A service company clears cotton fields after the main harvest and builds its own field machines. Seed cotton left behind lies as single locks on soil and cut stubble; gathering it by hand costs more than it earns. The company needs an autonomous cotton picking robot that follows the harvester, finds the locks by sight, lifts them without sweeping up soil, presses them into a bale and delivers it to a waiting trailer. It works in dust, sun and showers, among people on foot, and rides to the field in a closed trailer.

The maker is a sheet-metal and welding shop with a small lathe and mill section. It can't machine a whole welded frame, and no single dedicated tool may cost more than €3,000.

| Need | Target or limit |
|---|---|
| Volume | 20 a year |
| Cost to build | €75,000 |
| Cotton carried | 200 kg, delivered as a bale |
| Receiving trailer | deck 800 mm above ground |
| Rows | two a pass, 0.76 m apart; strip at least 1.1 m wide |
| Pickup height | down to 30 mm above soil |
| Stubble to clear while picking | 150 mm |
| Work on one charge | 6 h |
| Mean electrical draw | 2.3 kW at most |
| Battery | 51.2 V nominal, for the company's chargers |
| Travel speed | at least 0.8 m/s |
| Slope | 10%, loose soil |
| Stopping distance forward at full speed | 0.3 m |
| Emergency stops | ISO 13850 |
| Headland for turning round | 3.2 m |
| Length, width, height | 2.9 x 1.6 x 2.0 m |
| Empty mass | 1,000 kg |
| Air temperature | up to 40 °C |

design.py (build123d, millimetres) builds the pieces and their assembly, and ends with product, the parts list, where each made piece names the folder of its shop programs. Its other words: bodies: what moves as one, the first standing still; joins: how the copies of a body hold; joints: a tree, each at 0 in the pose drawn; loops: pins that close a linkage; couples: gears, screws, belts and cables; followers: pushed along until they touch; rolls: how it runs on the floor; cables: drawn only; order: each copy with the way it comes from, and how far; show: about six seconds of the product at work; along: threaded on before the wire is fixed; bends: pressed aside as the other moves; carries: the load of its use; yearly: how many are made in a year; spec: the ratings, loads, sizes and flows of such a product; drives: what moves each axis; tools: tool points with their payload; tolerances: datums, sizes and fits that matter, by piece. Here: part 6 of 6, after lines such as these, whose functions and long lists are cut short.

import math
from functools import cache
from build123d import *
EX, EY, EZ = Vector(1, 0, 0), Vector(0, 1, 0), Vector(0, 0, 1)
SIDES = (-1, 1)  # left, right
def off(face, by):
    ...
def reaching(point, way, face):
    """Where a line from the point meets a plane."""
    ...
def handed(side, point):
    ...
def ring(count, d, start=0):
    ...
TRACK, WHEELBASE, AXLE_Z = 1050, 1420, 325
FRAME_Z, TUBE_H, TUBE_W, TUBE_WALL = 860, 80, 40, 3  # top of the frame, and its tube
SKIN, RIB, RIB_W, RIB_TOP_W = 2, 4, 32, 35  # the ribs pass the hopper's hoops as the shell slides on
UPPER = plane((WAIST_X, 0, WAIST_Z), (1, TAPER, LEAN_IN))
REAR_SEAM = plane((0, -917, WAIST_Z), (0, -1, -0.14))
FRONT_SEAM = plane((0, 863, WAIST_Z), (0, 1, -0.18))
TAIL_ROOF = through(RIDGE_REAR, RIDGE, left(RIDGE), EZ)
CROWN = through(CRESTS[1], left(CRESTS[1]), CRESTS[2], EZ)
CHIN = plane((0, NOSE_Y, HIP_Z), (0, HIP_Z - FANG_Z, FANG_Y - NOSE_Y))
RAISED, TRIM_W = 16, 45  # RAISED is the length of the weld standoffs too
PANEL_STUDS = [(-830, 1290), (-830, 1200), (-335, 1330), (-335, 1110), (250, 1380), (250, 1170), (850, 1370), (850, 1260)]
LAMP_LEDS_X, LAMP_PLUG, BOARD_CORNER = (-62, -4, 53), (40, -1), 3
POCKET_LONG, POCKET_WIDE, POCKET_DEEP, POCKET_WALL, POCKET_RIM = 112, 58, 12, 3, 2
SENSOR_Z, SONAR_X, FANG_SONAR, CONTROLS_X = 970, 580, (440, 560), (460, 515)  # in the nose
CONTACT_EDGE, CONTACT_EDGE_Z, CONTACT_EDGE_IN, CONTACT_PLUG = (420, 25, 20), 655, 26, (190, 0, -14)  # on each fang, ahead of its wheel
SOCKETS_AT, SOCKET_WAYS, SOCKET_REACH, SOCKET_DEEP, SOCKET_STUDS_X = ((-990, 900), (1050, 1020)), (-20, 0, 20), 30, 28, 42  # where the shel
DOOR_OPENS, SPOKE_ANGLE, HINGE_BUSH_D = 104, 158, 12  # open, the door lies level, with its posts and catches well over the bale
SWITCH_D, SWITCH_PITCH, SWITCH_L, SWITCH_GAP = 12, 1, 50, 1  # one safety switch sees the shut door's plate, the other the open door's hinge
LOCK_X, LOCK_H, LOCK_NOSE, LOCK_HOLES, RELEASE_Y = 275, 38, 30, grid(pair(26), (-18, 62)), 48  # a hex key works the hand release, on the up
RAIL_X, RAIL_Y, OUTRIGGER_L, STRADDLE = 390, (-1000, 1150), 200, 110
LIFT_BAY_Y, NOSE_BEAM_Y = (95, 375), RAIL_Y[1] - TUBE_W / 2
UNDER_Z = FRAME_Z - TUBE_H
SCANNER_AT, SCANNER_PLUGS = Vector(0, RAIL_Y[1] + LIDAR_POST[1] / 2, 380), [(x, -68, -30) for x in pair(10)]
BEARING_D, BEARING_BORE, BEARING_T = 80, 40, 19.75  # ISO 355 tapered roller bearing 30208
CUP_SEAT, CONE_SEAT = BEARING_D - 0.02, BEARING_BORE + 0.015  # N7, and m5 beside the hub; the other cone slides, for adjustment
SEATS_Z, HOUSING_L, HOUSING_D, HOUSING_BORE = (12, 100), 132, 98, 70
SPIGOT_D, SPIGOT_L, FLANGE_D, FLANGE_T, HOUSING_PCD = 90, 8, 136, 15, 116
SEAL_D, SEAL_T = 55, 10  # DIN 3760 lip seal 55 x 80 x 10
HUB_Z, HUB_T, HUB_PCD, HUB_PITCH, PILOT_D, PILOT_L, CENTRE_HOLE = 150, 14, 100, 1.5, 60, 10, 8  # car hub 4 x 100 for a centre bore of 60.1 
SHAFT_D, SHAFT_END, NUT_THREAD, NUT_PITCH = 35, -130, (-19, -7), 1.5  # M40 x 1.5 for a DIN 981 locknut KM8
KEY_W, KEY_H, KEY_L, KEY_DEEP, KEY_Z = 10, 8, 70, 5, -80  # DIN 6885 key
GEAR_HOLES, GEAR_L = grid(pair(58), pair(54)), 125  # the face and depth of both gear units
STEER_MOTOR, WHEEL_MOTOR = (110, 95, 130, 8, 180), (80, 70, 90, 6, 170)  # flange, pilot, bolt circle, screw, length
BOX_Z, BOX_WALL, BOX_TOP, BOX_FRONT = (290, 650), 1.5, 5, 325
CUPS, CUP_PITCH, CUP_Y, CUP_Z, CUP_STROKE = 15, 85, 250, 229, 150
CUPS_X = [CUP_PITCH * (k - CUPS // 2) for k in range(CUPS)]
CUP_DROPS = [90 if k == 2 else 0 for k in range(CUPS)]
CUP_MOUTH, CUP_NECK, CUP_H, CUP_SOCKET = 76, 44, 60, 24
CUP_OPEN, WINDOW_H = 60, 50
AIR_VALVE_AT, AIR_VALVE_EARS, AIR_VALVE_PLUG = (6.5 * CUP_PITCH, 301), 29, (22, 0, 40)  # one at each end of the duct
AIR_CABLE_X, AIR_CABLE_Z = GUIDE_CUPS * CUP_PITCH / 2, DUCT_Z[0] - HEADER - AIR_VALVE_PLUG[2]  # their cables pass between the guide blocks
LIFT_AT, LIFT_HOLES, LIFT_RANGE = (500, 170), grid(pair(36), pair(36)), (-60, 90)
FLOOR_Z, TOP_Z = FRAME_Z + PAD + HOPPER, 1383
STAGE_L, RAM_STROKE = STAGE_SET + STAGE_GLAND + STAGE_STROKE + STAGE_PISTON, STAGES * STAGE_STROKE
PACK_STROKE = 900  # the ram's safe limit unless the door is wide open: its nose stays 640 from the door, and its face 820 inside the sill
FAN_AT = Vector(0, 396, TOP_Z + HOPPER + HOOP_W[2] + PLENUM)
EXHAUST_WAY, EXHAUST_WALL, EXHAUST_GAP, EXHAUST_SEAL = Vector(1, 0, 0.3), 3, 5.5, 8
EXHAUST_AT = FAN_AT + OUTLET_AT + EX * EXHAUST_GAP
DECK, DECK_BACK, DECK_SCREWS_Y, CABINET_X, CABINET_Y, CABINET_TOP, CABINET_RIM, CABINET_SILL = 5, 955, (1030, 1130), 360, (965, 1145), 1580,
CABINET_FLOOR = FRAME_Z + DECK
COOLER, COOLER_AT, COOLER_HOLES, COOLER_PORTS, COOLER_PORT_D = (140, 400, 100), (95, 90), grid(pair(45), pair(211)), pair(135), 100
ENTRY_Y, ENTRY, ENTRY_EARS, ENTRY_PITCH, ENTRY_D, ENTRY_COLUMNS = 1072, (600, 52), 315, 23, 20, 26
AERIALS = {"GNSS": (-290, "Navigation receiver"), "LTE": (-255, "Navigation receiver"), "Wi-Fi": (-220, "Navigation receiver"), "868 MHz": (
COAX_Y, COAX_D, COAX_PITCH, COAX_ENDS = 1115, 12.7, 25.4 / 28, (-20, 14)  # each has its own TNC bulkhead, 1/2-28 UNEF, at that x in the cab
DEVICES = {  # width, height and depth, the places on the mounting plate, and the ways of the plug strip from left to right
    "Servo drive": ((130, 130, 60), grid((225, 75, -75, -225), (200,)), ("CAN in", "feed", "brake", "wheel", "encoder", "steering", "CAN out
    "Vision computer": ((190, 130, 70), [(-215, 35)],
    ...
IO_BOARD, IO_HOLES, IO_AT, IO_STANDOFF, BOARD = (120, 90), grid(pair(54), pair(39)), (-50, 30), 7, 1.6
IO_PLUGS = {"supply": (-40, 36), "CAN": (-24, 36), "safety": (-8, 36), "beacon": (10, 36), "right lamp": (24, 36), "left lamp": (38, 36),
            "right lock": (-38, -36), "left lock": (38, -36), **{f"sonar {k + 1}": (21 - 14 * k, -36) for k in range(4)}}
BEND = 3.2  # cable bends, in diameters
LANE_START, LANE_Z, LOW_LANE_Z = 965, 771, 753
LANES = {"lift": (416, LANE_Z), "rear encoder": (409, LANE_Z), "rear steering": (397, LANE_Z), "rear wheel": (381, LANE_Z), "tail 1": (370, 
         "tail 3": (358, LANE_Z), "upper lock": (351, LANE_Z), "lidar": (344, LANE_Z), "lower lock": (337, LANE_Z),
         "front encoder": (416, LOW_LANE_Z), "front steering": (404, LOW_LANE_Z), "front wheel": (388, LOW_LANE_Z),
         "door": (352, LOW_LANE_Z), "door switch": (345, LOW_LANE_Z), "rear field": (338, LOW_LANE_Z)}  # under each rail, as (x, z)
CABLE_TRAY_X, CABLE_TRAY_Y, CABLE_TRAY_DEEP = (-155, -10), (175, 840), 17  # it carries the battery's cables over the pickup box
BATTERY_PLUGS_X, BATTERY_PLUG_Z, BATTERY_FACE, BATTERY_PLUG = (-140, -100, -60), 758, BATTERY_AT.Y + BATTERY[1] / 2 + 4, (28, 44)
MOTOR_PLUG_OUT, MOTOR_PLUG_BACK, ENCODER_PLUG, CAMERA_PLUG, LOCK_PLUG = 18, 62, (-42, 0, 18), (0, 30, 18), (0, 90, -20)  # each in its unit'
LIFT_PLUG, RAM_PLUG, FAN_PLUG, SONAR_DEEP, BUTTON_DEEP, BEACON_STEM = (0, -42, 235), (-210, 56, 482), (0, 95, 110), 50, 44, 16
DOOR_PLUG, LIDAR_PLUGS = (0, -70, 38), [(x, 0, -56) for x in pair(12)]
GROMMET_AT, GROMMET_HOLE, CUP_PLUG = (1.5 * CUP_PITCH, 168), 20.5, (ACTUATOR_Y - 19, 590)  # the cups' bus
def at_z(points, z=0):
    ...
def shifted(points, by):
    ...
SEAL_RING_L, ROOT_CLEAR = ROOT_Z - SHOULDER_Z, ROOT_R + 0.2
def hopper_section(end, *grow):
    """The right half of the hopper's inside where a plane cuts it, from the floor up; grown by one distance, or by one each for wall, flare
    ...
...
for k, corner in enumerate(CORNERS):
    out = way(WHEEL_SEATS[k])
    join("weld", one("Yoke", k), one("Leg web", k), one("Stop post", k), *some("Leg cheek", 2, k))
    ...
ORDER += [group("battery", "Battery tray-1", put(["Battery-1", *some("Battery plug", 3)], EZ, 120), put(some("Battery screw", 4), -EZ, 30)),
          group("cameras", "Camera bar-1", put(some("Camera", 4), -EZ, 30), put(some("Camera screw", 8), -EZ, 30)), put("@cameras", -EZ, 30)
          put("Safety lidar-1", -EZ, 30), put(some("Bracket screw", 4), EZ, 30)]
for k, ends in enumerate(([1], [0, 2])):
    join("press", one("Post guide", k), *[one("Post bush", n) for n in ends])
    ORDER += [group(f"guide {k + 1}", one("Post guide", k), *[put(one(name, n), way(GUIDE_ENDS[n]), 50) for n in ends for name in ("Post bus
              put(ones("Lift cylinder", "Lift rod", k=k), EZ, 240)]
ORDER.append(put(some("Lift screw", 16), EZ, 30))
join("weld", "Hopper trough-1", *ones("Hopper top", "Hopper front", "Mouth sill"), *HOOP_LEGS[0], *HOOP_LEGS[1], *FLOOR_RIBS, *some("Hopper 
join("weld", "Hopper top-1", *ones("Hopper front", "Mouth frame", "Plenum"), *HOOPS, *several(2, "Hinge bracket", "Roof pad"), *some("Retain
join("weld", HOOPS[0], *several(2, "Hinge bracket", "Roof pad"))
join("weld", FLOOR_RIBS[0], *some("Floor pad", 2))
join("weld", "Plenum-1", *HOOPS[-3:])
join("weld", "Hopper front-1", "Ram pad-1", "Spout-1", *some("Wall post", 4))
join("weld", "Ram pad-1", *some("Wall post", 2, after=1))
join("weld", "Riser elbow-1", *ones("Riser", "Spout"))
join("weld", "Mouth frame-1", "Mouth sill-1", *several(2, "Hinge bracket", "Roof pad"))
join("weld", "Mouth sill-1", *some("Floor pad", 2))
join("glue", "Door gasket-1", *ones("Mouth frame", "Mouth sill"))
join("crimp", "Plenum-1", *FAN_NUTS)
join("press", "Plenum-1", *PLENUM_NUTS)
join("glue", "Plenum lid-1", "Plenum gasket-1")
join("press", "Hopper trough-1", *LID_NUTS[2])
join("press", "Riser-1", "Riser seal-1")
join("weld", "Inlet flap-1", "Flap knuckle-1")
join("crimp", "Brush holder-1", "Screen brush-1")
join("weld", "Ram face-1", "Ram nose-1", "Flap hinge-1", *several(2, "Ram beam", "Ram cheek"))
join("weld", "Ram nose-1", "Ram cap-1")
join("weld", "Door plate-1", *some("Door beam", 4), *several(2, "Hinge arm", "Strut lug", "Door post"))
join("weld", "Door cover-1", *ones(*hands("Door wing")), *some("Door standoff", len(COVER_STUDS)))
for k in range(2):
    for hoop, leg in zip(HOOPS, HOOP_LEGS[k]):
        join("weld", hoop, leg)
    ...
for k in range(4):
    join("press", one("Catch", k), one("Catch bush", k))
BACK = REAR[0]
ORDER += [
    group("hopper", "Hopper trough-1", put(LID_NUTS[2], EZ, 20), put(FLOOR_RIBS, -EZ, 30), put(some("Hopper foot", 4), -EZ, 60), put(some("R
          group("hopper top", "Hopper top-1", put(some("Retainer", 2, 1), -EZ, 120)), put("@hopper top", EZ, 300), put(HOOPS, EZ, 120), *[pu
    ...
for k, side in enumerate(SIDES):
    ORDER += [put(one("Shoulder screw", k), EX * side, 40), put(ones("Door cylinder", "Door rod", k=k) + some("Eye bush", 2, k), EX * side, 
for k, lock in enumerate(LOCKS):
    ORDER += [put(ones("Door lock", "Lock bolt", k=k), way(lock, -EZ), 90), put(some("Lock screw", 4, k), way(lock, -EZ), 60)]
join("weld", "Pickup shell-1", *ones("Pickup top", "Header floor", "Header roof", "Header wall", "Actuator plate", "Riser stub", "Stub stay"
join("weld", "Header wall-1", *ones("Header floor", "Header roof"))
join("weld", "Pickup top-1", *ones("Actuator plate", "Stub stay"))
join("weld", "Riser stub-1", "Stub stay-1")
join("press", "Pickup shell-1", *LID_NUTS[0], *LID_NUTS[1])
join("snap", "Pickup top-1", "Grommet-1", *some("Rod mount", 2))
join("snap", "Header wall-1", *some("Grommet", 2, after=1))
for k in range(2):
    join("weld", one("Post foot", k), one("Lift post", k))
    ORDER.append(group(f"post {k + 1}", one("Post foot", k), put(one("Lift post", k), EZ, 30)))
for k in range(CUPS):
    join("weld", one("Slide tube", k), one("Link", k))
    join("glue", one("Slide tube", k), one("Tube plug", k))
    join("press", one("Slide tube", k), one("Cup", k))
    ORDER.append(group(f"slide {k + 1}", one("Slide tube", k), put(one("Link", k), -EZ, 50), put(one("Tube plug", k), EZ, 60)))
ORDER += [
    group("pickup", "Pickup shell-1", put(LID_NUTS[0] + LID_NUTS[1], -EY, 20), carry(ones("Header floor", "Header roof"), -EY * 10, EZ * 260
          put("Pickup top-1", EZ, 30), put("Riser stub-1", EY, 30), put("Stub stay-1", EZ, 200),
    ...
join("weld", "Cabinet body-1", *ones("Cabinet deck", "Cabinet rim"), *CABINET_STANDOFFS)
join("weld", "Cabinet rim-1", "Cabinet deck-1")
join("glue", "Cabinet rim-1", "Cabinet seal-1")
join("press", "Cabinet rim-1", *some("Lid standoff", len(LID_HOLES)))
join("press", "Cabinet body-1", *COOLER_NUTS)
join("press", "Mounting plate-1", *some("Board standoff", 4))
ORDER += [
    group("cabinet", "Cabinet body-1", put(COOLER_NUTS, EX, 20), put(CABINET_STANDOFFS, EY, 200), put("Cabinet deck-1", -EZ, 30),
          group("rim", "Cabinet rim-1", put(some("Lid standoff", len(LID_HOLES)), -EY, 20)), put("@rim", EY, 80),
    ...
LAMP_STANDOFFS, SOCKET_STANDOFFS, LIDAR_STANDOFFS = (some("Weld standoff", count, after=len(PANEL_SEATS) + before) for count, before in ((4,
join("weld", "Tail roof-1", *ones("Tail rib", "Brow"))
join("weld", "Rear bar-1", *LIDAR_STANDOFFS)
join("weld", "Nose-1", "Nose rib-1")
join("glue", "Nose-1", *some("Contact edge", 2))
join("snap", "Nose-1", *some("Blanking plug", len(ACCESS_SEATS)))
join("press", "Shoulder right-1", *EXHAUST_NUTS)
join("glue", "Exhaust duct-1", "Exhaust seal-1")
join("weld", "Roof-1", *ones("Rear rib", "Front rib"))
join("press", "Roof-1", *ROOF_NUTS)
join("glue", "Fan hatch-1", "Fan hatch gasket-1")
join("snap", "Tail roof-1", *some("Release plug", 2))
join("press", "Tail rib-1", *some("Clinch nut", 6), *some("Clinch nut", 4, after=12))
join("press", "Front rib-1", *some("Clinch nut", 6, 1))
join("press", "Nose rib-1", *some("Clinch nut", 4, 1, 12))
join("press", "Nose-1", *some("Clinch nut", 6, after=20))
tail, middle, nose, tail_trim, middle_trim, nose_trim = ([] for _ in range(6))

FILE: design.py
for k, (side, hand) in enumerate(zip(SIDES, HANDS)):
    pillar, quarter, rear_skirt, shoulder, wall, skirt, tip, panel, trim, front_corner, fender = (
        f"{name} {hand}-1" for name in ("Pillar", "Quarter", "Rear skirt", "Shoulder", "Side", "Skirt", "Skirt tip", "Raised panel", "Trim", "Front corner", "Fender"))
    lenses, studs, out = [f"{name} lens {hand}-1" for name in ("Outer", "Middle", "Inner")], some("Weld standoff", len(PANEL_STUDS), k), handed(side, UPPER[0])
    inside = (EX * -side * 200, EY * 400)
    join("weld", pillar, *ones("Tail rib", "Tail roof", "Brow", "Rear bar"), quarter, rear_skirt, *LAMP_STANDOFFS[2 * k:2 * k + 2])
    join("weld", quarter, "Tail rib-1", rear_skirt)
    join("weld", shoulder, *ones("Rear rib", "Front rib", "Roof"), wall)
    join("weld", wall, *ones("Rear rib", "Front rib"), skirt, tip)
    join("weld", skirt, "Rear rib-1", tip)
    join("weld", front_corner, *ones("Nose rib", "Nose"), fender)
    join("weld", fender, "Nose-1")
    join("weld", panel, *studs)
    join("glue", panel, trim)
    join("glue", pillar, *lenses, one("Beading", k))
    join("glue", rear_skirt, one("Button pocket", k))
    join("glue", front_corner, one("Button pocket", k + 2))
    tail += [put(quarter, EX * side, 60), put(rear_skirt, (side, 0, -0.3), 160), put(pillar, -EY, 400), carry(LAMP_STANDOFFS[2 * k:2 * k + 2], -BACK * 30, *inside)]
    middle += [put(shoulder, EX * side, 60), put(wall, EX * side, 60), put(skirt, EX * side, 100), put(tip, (side, 0, -1), 80)]
    nose += [put(front_corner, EX * side, 60), put(fender, EX * side, 60)]
    tail_trim += [put(lenses, BACK + EZ * 0.4, 30), put(one("Beading", k), BACK, 30), put(one("Beading rivet", k), BACK, 30),
                  carry(one("Lamp board", k), -BACK * 30, *inside), carry(some("Lamp screw", 2, k), -BACK * 30, *inside)]
    middle_trim += [group(f"{hand} panel", panel, put(studs, -out, 30), put(trim, -out, 30)), put(f"@{hand} panel", out, 40), carry(some("Panel screw", len(PANEL_STUDS), k), -out * 150, -EZ * 700)]
    for steps, n, away_out in ((tail_trim, k, inside), (nose_trim, k + 2, (EX * -side * 200, -EZ * 100, -EY * 300))):
        outward = Vector(way(BUTTONS[n]))
        steps += [put(one("Button pocket", n), outward, 30), put(one("Emergency stop button", n), outward, 80), carry(one("Button nut", n), outward * -50, *away_out)]
    for welding, fitting, skin, n, end in ((tail, tail_trim, rear_skirt, k, -1), (nose, nose_trim, front_corner, k + 2, 1)):
        moves = (way(SOCKETS[n], -EZ * 200), EY * -end * 400)
        join("weld", skin, *SOCKET_STANDOFFS[2 * n:2 * n + 2])
        welding.append(carry(SOCKET_STANDOFFS[2 * n:2 * n + 2], *moves))
        fitting += [carry(one("Socket block", n), *moves), carry(some("Socket screw", 2, n), *moves)]
ORDER += [
    group("tail", "Tail rib-1", put(some("Clinch nut", 6), REAR_SEAM[0], 20), put(some("Clinch nut", 4, after=12), EZ, 20), put("Tail roof-1", EZ, 40), put("Brow-1", -EY, 40), *tail,
          put("Rear bar-1", BACK, 80), put(LIDAR_STANDOFFS, -BACK, 30), *tail_trim, put("Lidar-1", -BACK, 40), put(some("Lidar screw", 2), -BACK, 20),
          put("Beacon-1", TAIL_ROOF[0], 40), put("Beacon nut-1", -TAIL_ROOF[0], 30)),
    group("body", "Roof-1", *[put(nut, way(place, -EZ), 20) for nut, place in zip(ROOF_NUTS, FAN_HATCH_SEATS)],
          put(ones("Rear rib", "Front rib"), -EZ, 60), put(some("Clinch nut", 6, 1), -FRONT_SEAM[0], 20), *middle, put(EXHAUST_NUTS, -UPPER[0], 20), *middle_trim, put("@tail", -EY, 60),
          *[put(one("Roof rivet", k), way(place), 20) for k, place in enumerate(RIVET_SEATS)],
          *[carry(some("Rib screw", 3, k), REAR_SEAM[0] * -120, EX * -side * 100, -EZ * 700) for k, side in enumerate(SIDES)]),
    put("@body", -EY, 2300), put(some("Foot washer", 2), -EZ, 120), put(some("Foot screw", 4), -EZ, 120),
    group("exhaust", "Exhaust duct-1", put("Exhaust seal-1", -EX, 30)), put("@exhaust", EXHAUST_WAY, 360), put(some("Exhaust washer", 4), UPPER[0], 30), put(some("Exhaust screw", 4), UPPER[0], 30),
    group("nose", "Nose rib-1", put(some("Clinch nut", 4, 1, 12), EZ, 20), put("Nose-1", (0, 1, 0.2), 350), *[put(one("Clinch nut", k), way(place, -EZ), 20) for k, place in enumerate(HATCH_SEATS, 20)],
          *nose, *nose_trim, put(some("Contact edge", 2), CHIN[0], 30), put("Antenna-1", CROWN[0], 40), put("Beacon nut-2", -CROWN[0], 30),
          *[step for k, place in enumerate(SONARS) for step in (put(one("Ultrasonic sensor", k), way(place), 70), put(one("Sensor nut", k), way(place, -EZ), 60))],
          put(ones("Key switch", "Reset button"), EY, 60), put(some("Button nut", 2, 2), -EY, 50)),
    put("@nose", EY, 700), *[carry(one("Foot washer", k), -EZ * 100, EX * -side * 60, -EZ * 400) for k, side in enumerate(SIDES, 2)],
    put(some("Foot screw", 4, 1), -EZ, 100), put(some("Rib screw", 6, 1), FRONT_SEAM[0], 380),
    *[put(one("Blanking plug", k), way(place), 20) for k, place in enumerate(ACCESS_SEATS)], *[put(one("Release plug", k), way(place), 20) for k, place in enumerate(RELEASE_SEATS)],
    put("Fan hatch gasket-1", EZ, 30), put("Fan hatch-1", EZ, 30), *[put(one("Hatch screw", k), way(place), 30) for k, place in enumerate(FAN_HATCH_SEATS)],
    put("Service cover-1", EY, 30), *[put(one("Service screw", k), way(place), 30) for k, place in enumerate(HATCH_SEATS)]]

# The wheels go on last.
for k in range(4):
    ORDER += [put(ones("Rim", "Tyre", k=k), way(WHEEL_SEATS[k]), 220), put(some("Wheel bolt, thread lock", 4, k), way(WHEEL_SEATS[k]), 60)]


# ---------------------------------------------------------------- cables

def run(body, d, *corners):
    """Points and headings of a cable that is laid straight from corner to corner, with bends of BEND diameters."""
    corners = [Vector(p) for p in corners]
    ways = [(b - a).normalized() for a, b in zip(corners, corners[1:])]
    marks = [(corners[0], ways[0])]
    for corner, before, after in zip(corners[1:], ways, ways[1:]):
        back = BEND * d * math.tan(math.radians(before.get_angle(after)) / 2)
        marks += [(corner - before * back, before), (corner + after * back, after)]
    return [[body, list(p), list(w)] for p, w in marks + [(corners[-1], ways[-1])]]


def cable(d, marks, colour="black"):
    return {"d": d, "finish": f"{colour} rubber", "through": marks}


def plug(place, at, direction, straight):
    """The last two corners of a cable that enters a plug, after a straight length."""
    return [(place * Pos(p)).position for p in (Vector(at) + direction * straight, Vector(at))]


def terminal(name, use, k=0):
    """A way on the plug strip of a unit in the cabinet."""
    (w, h, deep), places, ways = DEVICES[name]
    across = (ways.index(use) + 0.5) / len(ways) - 0.5
    return (MOUNTING * Pos(places[k][0] - across * (w - 6), places[k][1] + 12 - h / 2, deep + 10)).position


def socket(name):
    return (MOUNTING * Pos(*IO_AT, IO_STANDOFF + BOARD) * Pos(*IO_PLUGS[name])).position


def lane(side, name, y):
    """Along the hangers under a rail, as far as y."""
    x, z = LANES[name]
    return [Vector(side * x, LANE_START, z), Vector(side * x, y, z)]


def branch(side, name, corners):
    """Leaves a lane square to it, under the first of the corners."""
    at = Vector(corners[0])
    return [*lane(side, name, at.Y), Vector(at.X, at.Y, LANES[name][1]), *corners]


def rising(corners, z=LOW_LANE_Z - 20):
    at = Vector(corners[0])
    return [Vector(at.X, at.Y, z), *corners]


def shell_socket(n, way, up):
    return plug(SOCKETS[n], (SOCKET_WAYS[way] * SIDES[n % 2], up * SOCKET_REACH, -SOCKET_DEEP), EY * up, 24)


FIELD, LEADS = [], []  # diameter, terminal, corners on the frame, and the marks on a moving body; the shell's own leads
for k, (corner, (side, end)) in enumerate(CORNERS.items()):
    servo, y, axle = (1, 2, 0, 3)[k], end * WHEELBASE / 2, corner.split()[0]
    wheel = plug(WHEEL_MOTORS[k], motor_plug(WHEEL_MOTOR), EX, 49)
    steer = plug(STEER_MOTORS[k], motor_plug(STEER_MOTOR), EX, 54)
    encoder = plug(STEER_UNITS[k] * Pos(0, 0, GEAR_L), ENCODER_PLUG, -EX, 36)
    foot = Vector(steer[0].X, steer[0].Y - side * 50, LANES[f"{axle} steering"][1])
    FIELD += [(14, terminal("Servo drive", "wheel", servo), lane(side, f"{axle} wheel", y - 40),
               run(f"{corner} leg", 14, wheel[0] - EY * 85, *wheel)),  # the loop lies behind the leg, clear of yoke and battery at full lock
              (16, terminal("Servo drive", "steering", servo), [*lane(side, f"{axle} steering", foot.Y)[:2 * (foot.Y < LANE_START)], foot, *steer], []),
              (5, terminal("Servo drive", "encoder", servo), branch(side, f"{axle} encoder", [(encoder[0].X, 70 + end * 450, encoder[0].Z), *encoder]), [])]
for k, (side, hand) in enumerate(zip(SIDES, HANDS)):
    stop, front_stop = (plug(BUTTONS[n], (0, 0, -POCKET_DEEP - BUTTON_DEEP), -EZ, straight) for n, straight in ((k, 26), (k + 2, 44)))
    lock, strut, switch = plug(LOCKS[k + 2], LOCK_PLUG, EY, 30), plug(STRUTS[k], DOOR_PLUG, -EY, 24), plug(DOOR_SWITCHES[k], (0, 0, SWITCH_L), EZ, 30)
    over = [*[handed(side, p) for p in hopper_section((EY, lock[0].Y + 50), 8)[3:]], (LOCK_X + 50, lock[0].Y + 50, TOP_Z + 50), (switch[0].X, lock[0].Y + 50, TOP_Z + 50)]
    FIELD += [(7, terminal("Cylinder drive", f"{hand} lift"), branch(side, "lift", plug(Pos(*LIFTS[k], UNDER_Z), LIFT_PLUG, -EY, 90)), []),
              (6, terminal("Cylinder drive", f"lock {k + 1}"), branch(side, "lower lock", plug(LOCKS[k], LOCK_PLUG, EY, 26)), []),
              (6, terminal("Cylinder drive", f"lock {k + 3}"), branch(side, "upper lock", [*[handed(side, p) for p in hopper_section((EY, lock[0].Y), 8)[3:]], *lock]), []),
              (6, terminal("Cylinder drive", f"{hand} door"), branch(side, "door", [(strut[0].X, strut[0].Y, FRAME_Z)]), run(f"{hand} strut", 6, strut[0] - EZ * 30, *strut)),
              (5, terminal("Safety relay", ("door shut", "door open")[k]), branch(side, "door switch", over * k + switch), []),
              (5, terminal("Safety relay", f"stop {k + 1}"), branch(side, "tail 3", shell_socket(k, 0, -1)[1:]), []),
              (5, socket(f"{hand} lamp"), branch(side, "tail 2", shell_socket(k, 1, -1)[1:]), []),
              (5, terminal("Safety relay", f"stop {k + 3}"), rising([(side * 540, 1030, 860), *shell_socket(k + 2, 0, -1)]), []),
              (5, terminal("Safety relay", f"{hand} edge"), rising([(side * 480, 1040, 800), *plug(CONTACT_EDGES[k], CONTACT_PLUG, -EZ, 40)]), []),
              (5, socket(f"sonar {3 * k + 1}"), rising([(side * 510, 1100, 860), *plug(SONARS[3 * k], (0, 0, SKIN - SONAR_DEEP), -EZ, 40)]), []),
              (5, socket(f"sonar {k + 2}"), [(side * 400, 1085, 700), (side * FANG_SONAR[0], 1175, 660), *plug(SONARS[k + 1], (0, 0, SKIN - SONAR_DEEP), -EZ, 30)], [])]
    LEADS += [[*shell_socket(k, 0, 1)[::-1], *stop], [*shell_socket(k + 2, 0, 1)[::-1], (side * 570, 1030, 1500), *front_stop],
              [*shell_socket(k, 1, 1)[::-1], (side * 665, -990, 1060), *plug(LAMPS[k], (*LAMP_PLUG, -RAISED - BOARD), -EZ, 42)]]
LEADS += [[*shell_socket(0, 2, 1)[::-1], (-660, -975, 1100), (-600, -1045, 1360), (-500, -1060, 1450), (-280, -1060, 1497), (-150, -1060, 1497), (-70, -1090, 1470),
           *plug(BEACON, (0, 0, SKIN - BEACON_STEM), -EZ, 26)]]
for (service, (_, receiver)), bulkhead, (x, y) in zip(AERIALS.items(), BULKHEADS, ring(4, 9, 90)):  # 50 ohm coax all the way
    end = terminal(receiver, service)
    LEADS += [[*plug(ANTENNA, (x, y, SKIN - BEACON_STEM), -EZ, 26)[::-1], *plug(bulkhead, (0, 0, COAX_ENDS[1]), EZ, 50)],
              [*plug(bulkhead, (0, 0, COAX_ENDS[0]), -EZ, 40)[::-1], (end.X, COAX_Y, end.Z), end]]
for k in range(4):
    FIELD.append((6, terminal("Vision computer", f"camera {k + 1}"), plug(CAMERAS[k], CAMERA_PLUG, EY, 110), []))
for x, d, end in zip(BATTERY_PLUGS_X, (14, 6, 14), (terminal("Fuse box", "minus"), terminal("Vision computer", "pack"), terminal("Contactor", "A", 1))):
    z = UNDER_Z - CABLE_TRAY_DEEP + d / 2 + 1
    FIELD.append((d, end, [(x, LANE_START, z), (x, CABLE_TRAY_Y[0] - 15, z), *plug(Pos(x, BATTERY_FACE, BATTERY_PLUG_Z), EY * BATTERY_PLUG[1], EY, 15)], []))
BUS_X, FAN_RISE = CABLE_TRAY_X[1] - 20, Vector(-300, DECK_BACK - 14, FAN_AT.Z + FAN_PLUG[2])
FIELD += [
    *[(6, end, branch(1, name, [(120 + 4 * at[0], -960, 815), *plug(LIDAR, at, -EZ, 42)]), [])
      for end, name, at in zip((terminal("Vision computer", "rear lidar"), terminal("Safety relay", "rear field")), ("lidar", "rear field"), LIDAR_PLUGS)],
    *[(6, end, [(at[0], RAIL_Y[1] - 4, 700), (at[0], RAIL_Y[1] - 4, 480), SCANNER_AT + Vector(at[0], at[1] - 30, 20), *plug(SAFETY_LIDAR, at, -EY, 30)], [])  # tied to the post
      for end, at in zip((terminal("Vision computer", "front lidar"), terminal("Safety relay", "front field")), SCANNER_PLUGS)],
    (5, socket("beacon"), branch(-1, "tail 1", shell_socket(0, 2, -1)[1:]), []),
    *[(5, end, rising(plug(place, (0, 0, SKIN - BUTTON_DEEP), -EZ, 60)), []) for end, place in zip((terminal("Control converter", "key"), terminal("Safety relay", "reset")), CONTROLS)],
    (19, terminal("Fan drive", "motor"), rising([FAN_RISE, *plug(FAN, FAN_PLUG, EY, 120)]), []),
    (14, terminal("Ram drive", "motor"), rising(plug(RAM, RAM_PLUG, EY, 0)[1:]), []),
    (10, terminal("Cylinder drive", "bus"), [(BUS_X, LANE_START, LANE_Z), (BUS_X, LIFT_BAY_Y[1] - 35, LANE_Z), (BUS_X, LIFT_BAY_Y[1] - 65, LANE_Z + 25)],
     run("pickup", 10, (*GROMMET_AT, BOX_Z[1] + 50), (*GROMMET_AT, CUP_PLUG[1] - 17), *plug(Pos(0, *CUP_PLUG), (0, 0, -17), -EY, 50)))]

# Supply rails
#   51.2 V: LiFePO4 pack, 280 Ah, 250 A fuse; 50 mm2, plus through two contactors in series to the fuse box, minus to its return bar. 40 A at work, 190 A at most.
#   51.2 V behind the contactors: four servo drives and the fan drive 60 A each (18 mm, 2 x 16 mm2), ram drive 30 A (12 mm, 2 x 6 mm2), converter 20 A (9 mm, 2 x 2.5 mm2).
#   24 V for all that moves: converter behind the contactors, 30 A; cups and air valves 15 A, lifts, door and bolts 20 A, brakes 5 A.
#   24 V for control only: control converter, 10 A, on a 10 A way ahead of the contactors, switched by the key; computer, IO board, safety relay, receivers, heat exchanger.
#   5 V: converter on the IO board, 0.1 A.
# Mean power at work: fan 1100 W (0.08 m3/s at 7 kPa; its 2200 W are for three cups at once), wheels 600, cups, lift and ram 100, control, brakes and losses 250.
#   That is 2050 W, for which nine tenths of the pack last 6.3 hours.
# Loads and inputs
#   Wheel motor, brake and encoder (20 A, 35 A peak): axis 1 of that corner's servo drive; 14 mm hybrid cable, 3 x 4 mm2 + 2 + 6 cores, in a hanging loop.
#   Steering motor and encoder (35 A, 60 A peak): axis 2 of the same drive; 16 mm hybrid cable, 3 x 6 mm2 + 6 cores. Absolute encoder: its CAN port, 5 mm.
#   Fan motor and Hall sensors (22 A, 50 A peak): fan drive; 19 mm, 3 x 10 mm2 + 5 cores. Ram motor, brake and encoder (25 A): ram drive; 14 mm, as a wheel's.
#   Lift cylinders (5 A each) and door cylinders (2 A each) with their encoders, and the four door bolts (2.5 A each, never with the door): an axis each of the cylinder drive; 7 and 6 mm.
#     It reads all eight end switches singly, and so tells shot, drawn and stuck apart. The four "shot" contacts go on in series to the safety relay, and by sides to the IO board.
#   Cup cylinders (2 A each, six at a time) and air valves, with drivers of their own: 24 V and CAN on a 10 mm bus, 2 x 2.5 mm2, linked on in 9 mm, 2 x 1.5 mm2.
#   Cameras (PoE), lidars, navigation receiver and the pack's BMS: vision computer, which is the CAN master; 5 and 6 mm.
#   Antenna: a 5 mm coax and a bulkhead each for GNSS, LTE and Wi-Fi to the navigation receiver, and for 868 MHz straight to the radio stop's receiver.
#   Tail lamps (0.1 A), beacon (0.25 A) and ultrasonic sensors: IO board; 5 mm.
#     The board's leads end in JST VH (supply), Molex Micro-Fit 3.0 (CAN 3 ways, safety relay 2) and JST XH plugs (lamps and beacon 2, ultrasonic sensors 3, bolts 4)
#   Stop buttons, contact edges and radio stop, on two channels: safety relay. It drops both contactors and the drives' enable, and the brakes close; only the reset button arms it again.
#   Both lidars' protective fields (6 mm) and the two door switches (5 mm), each on two channels: safety relay, which sets the drives' safe limits.
#     Ahead the limit is 0.82 m/s. Downhill, 140 ms and weak brakes take 270 mm, while a person walks 840: the field reaches 1.2 m past the fangs and 0.3 m to each side.
#     Backward, sideways and on the spot the limit is 0.15 m/s, from which it stands in 13 mm. Within 3 m of the trailer it moves only while the remote's button is held.
#     The ram packs only with the door shut and all bolts shot, and no further than PACK_STROKE. With the door wide open it runs, out or back, only at 10 mm/s
#     and while the remote's button is held. With the door anywhere between, it has no torque.
CABLES = [cable(5, run("frame", 5, *corners)) for corners in LEADS]
for (d, end, corners, beyond), (x, y) in zip(sorted(FIELD, key=lambda entry: entry[1].X), sorted(shifted(ENTRY_HOLES, (0, ENTRY_Y)))[:len(FIELD)], strict=True):
    high = end.Z > CABINET_FLOOR + 230
    front = Vector(end.X, max(end.Y + (BEND + (0.8 if high else 3.1)) * d, ENTRY_Y + 20), end.Z)
    drop = [Vector(front.X, front.Y, CABINET_FLOOR + 130)] * high
    CABLES.append(cable(d, run("frame", d, end, front, *drop, (x, y, CABINET_FLOOR + 45), (x, y, Vector(corners[0]).Z), *corners) + beyond))
for side, valve in zip(SIDES, AIR_VALVES):
    bus = plug(Pos(side * (CUPS_X[-1] + 6), *CUP_PLUG), (0, 0, 0), -EY, 24)
    across = at_z([(bus[0].X, bus[0].Y), (side * AIR_CABLE_X, bus[0].Y), (side * AIR_CABLE_X, AIR_VALVE_AT[1])], AIR_CABLE_Z)
    CABLES.append(cable(6, run("pickup", 6, *bus[::-1], *across, (valve * Pos(AIR_VALVE_PLUG)).position)))
for a, b in zip(CUPS_X, CUPS_X[1:]):
    CABLES.append(cable(9, run("pickup", 9, *plug(Pos(a + 6, *CUP_PLUG), (0, 0, 0), -EY, 36)[::-1], *plug(Pos(b - 6, *CUP_PLUG), (0, 0, 0), -EY, 36))))
CAN_BUS = [("Vision computer", 0), *[("Servo drive", k) for k in range(4)], ("Fan drive", 0), ("Ram drive", 0), ("Cylinder drive", 0)]
JUMPERS = [  # inside the cabinet: diameter and both ends
    (14, terminal("Contactor", "B", 1), terminal("Contactor", "B")), (14, terminal("Contactor", "A"), terminal("Fuse box", "plus")), (6, terminal("Contactor", "tap", 1), terminal("Fuse box", "tap")),
    *[(18, terminal("Fuse box", f"servo {k + 1}"), terminal("Servo drive", "feed", k)) for k in range(4)],
    *[(d, terminal("Fuse box", use), terminal(name, "feed")) for d, use, name in ((18, "fan", "Fan drive"), (12, "ram", "Ram drive"), (9, "converter", "Converter"), (6, "control", "Control converter"))],
    *[(9, terminal("Converter", use), terminal("Cylinder drive", use)) for use in ("cups", "cylinders")], (6, terminal("Converter", "brakes"), terminal("Servo drive", "brake", 1)),
    *[(5, terminal("Control converter", use), terminal(name, "supply")) for use, name in (
        ("vision", "Vision computer"), ("safety", "Safety relay"), ("navigation", "Navigation receiver"), ("remote", "Remote stop receiver"))],
    (5, terminal("Control converter", "board"), socket("supply")), (5, terminal("Safety relay", "state"), socket("safety")), (5, terminal("Vision computer", "CAN in"), socket("CAN")),
    *[(5, terminal("Safety relay", f"coil {k + 1}"), terminal("Contactor", "coil", k)) for k in range(2)], (5, terminal("Safety relay", "enable"), terminal("Servo drive", "brake", 3)),
    (5, terminal("Safety relay", "remote"), terminal("Remote stop receiver", "contacts")),
    (5, terminal("Safety relay", "bolts"), terminal("Cylinder drive", "bolts")), (5, terminal("Safety relay", "ram"), terminal("Ram drive", "limits")),
    (5, terminal("Navigation receiver", "data"), terminal("Vision computer", "navigation")), *[(5, terminal("Cylinder drive", f"{hand} lock"), socket(f"{hand} lock")) for hand in HANDS],
    *[(5, terminal(a, "CAN out", j), terminal(b, "CAN in", k)) for (a, j), (b, k) in zip(CAN_BUS, CAN_BUS[1:])]]  # these carry the enable and the brakes' supply too
for d, a, b in JUMPERS:
    y = max(max(a.Y, b.Y) + BEND * d + 14, ENTRY_Y + 8)
    CABLES.append(cable(d, run("frame", d, a, (a.X, y, a.Z), (b.X, y, b.Z), b), "orange" if d > 5 else "grey"))
COOLER_FEED = terminal("Control converter", "cooler")
CABLES.append(cable(5, run("frame", 5, COOLER_FEED, COOLER_FEED + EY * 40, *plug(COOLER_SEAT, (-25, COOLER_PORTS[0], 0), -EZ, 60)), "grey"))

STEERING = [f"{corner} steering" for corner in CORNERS]

product = {
    "name": "Autonomous cotton picking robot",
    "yearly": 20,
    "pieces": PIECES,
    "bodies": BODIES,

    "joins": JOINS,
    "joints": JOINTS,
    "couples": COUPLES,
    "loops": LOOPS,
    "followers": [{"joint": "inlet flap", "between": ones("Inlet flap", "Spout"), "toward": -1}],
    "bends": [ones("Screen brush", "Hopper top")],
    "drives": DRIVES,
    "rolls": {"along": list(EY), "wheels": [[f"{corner} wheel", one("Tyre", k)] for k, corner in enumerate(CORNERS)]},
    "tools": [{"on": "Hopper trough-1", "at": [0, -350, FLOOR_Z], "payload_kg": 200}],
    "carries": [{"on": ["Hopper trough-1"], "newtons": 2000}],
    "cables": CABLES,
    "order": ORDER,
    "tolerances": {
        "Bearing housing": {"general": "ISO 2768-mK", "datums": [[FLANGE_D / 2 - 2, 0, 0], [SPIGOT_D / 2, 0, -SPIGOT_L / 2]],
                            "features": [{"at": [CUP_SEAT / 2, 0, z], "size": "JS7", "position": 0.04, "ra": 1.6} for z in (SEATS_Z[0] - 8, SEATS_Z[1] + 8)]
                            + [{"at": [SPIGOT_D / 2, 0, -SPIGOT_L / 2], "size": "h9"}]},
        "Spindle": {"general": "ISO 2768-mK", "datums": [[FLANGE_D / 2 - 2, 0, HUB_Z], [PILOT_D / 2, 0, HUB_Z + PILOT_L / 2]],
                    "features": [{"at": [CONE_SEAT / 2, 0, SEATS_Z[1] + 8], "size": "js5", "ra": 0.8}, {"at": [BEARING_BORE / 2, 0, SEATS_Z[0] - 8], "size": "h6", "ra": 0.8},
                                 {"at": [-SHAFT_D / 2, 0, KEY_Z], "size": "h6", "ra": 0.8},
                                 {"at": [PILOT_D / 2, 0, HUB_Z + PILOT_L / 2], "size": "h8"}]},
        "Seal ring": {"general": "ISO 2768-mK", "datums": [[SEAL_D / 2 - 3, 0, 0], [BEARING_BORE / 2, 0, SEAL_RING_L / 2]],
                      "features": [{"at": [SEAL_D / 2, 0, SEAL_RING_L / 2], "size": "h8", "ra": 0.4}, {"at": [BEARING_BORE / 2, 0, SEAL_RING_L / 2], "size": "JS6", "ra": 0.8}]}},
    "show": [
        {"move": {"roll": 500, "fan": 720, "pickup lift": -55, "cup 3": CUP_DROPS[2]}, "seconds": 1},
        {"move": {"cup 2": -CUP_STROKE, "cup 5": -CUP_OPEN, "cup 12": -110, "fan": 1080}, "seconds": 0.4},
        {"move": {"cup 2": 0, "cup 5": 0, "cup 12": 0, "cup 1": -CUP_STROKE, "cup 4": -90, "cup 9": -CUP_STROKE, "roll": 700, "fan": 1440}, "seconds": 0.5},
        {"move": {"cup 1": 0, "cup 4": 0, "cup 9": 0, "pickup lift": LIFT_RANGE[1], "ram": PACK_STROKE, "roll": 900}, "seconds": 0.9},
        {"move": {"ram": 600, **dict(zip(STEERING, (-35, -35, 35, 35)))}, "seconds": 0.9},
        {"move": {**dict.fromkeys(STEERING, 0), **BOLTS_DRAWN}, "seconds": 0.7},
        {"move": {"door": DOOR_OPENS}, "seconds": 1},
        {"move": {"ram": RAM_STROKE}, "seconds": 1.3},
    ],
    "spec": {"size": [2500, 1400, 1700], "grams": 780000,
             "volts": 51.2, "watts": 2300, "run_hours": 6, "use": "outdoor",
             "flows": [{"of": "air", "bar": 0.07, "in": [0, CUP_Y, CUP_Z + CUP_H], "out": list(reaching(EXHAUST_AT, EXHAUST_WAY, off(UPPER, -35))),
                        "open": {"cup 8": -CUP_OPEN}, "shut": {"cup 8": 0}, "bore": 30}]},
}
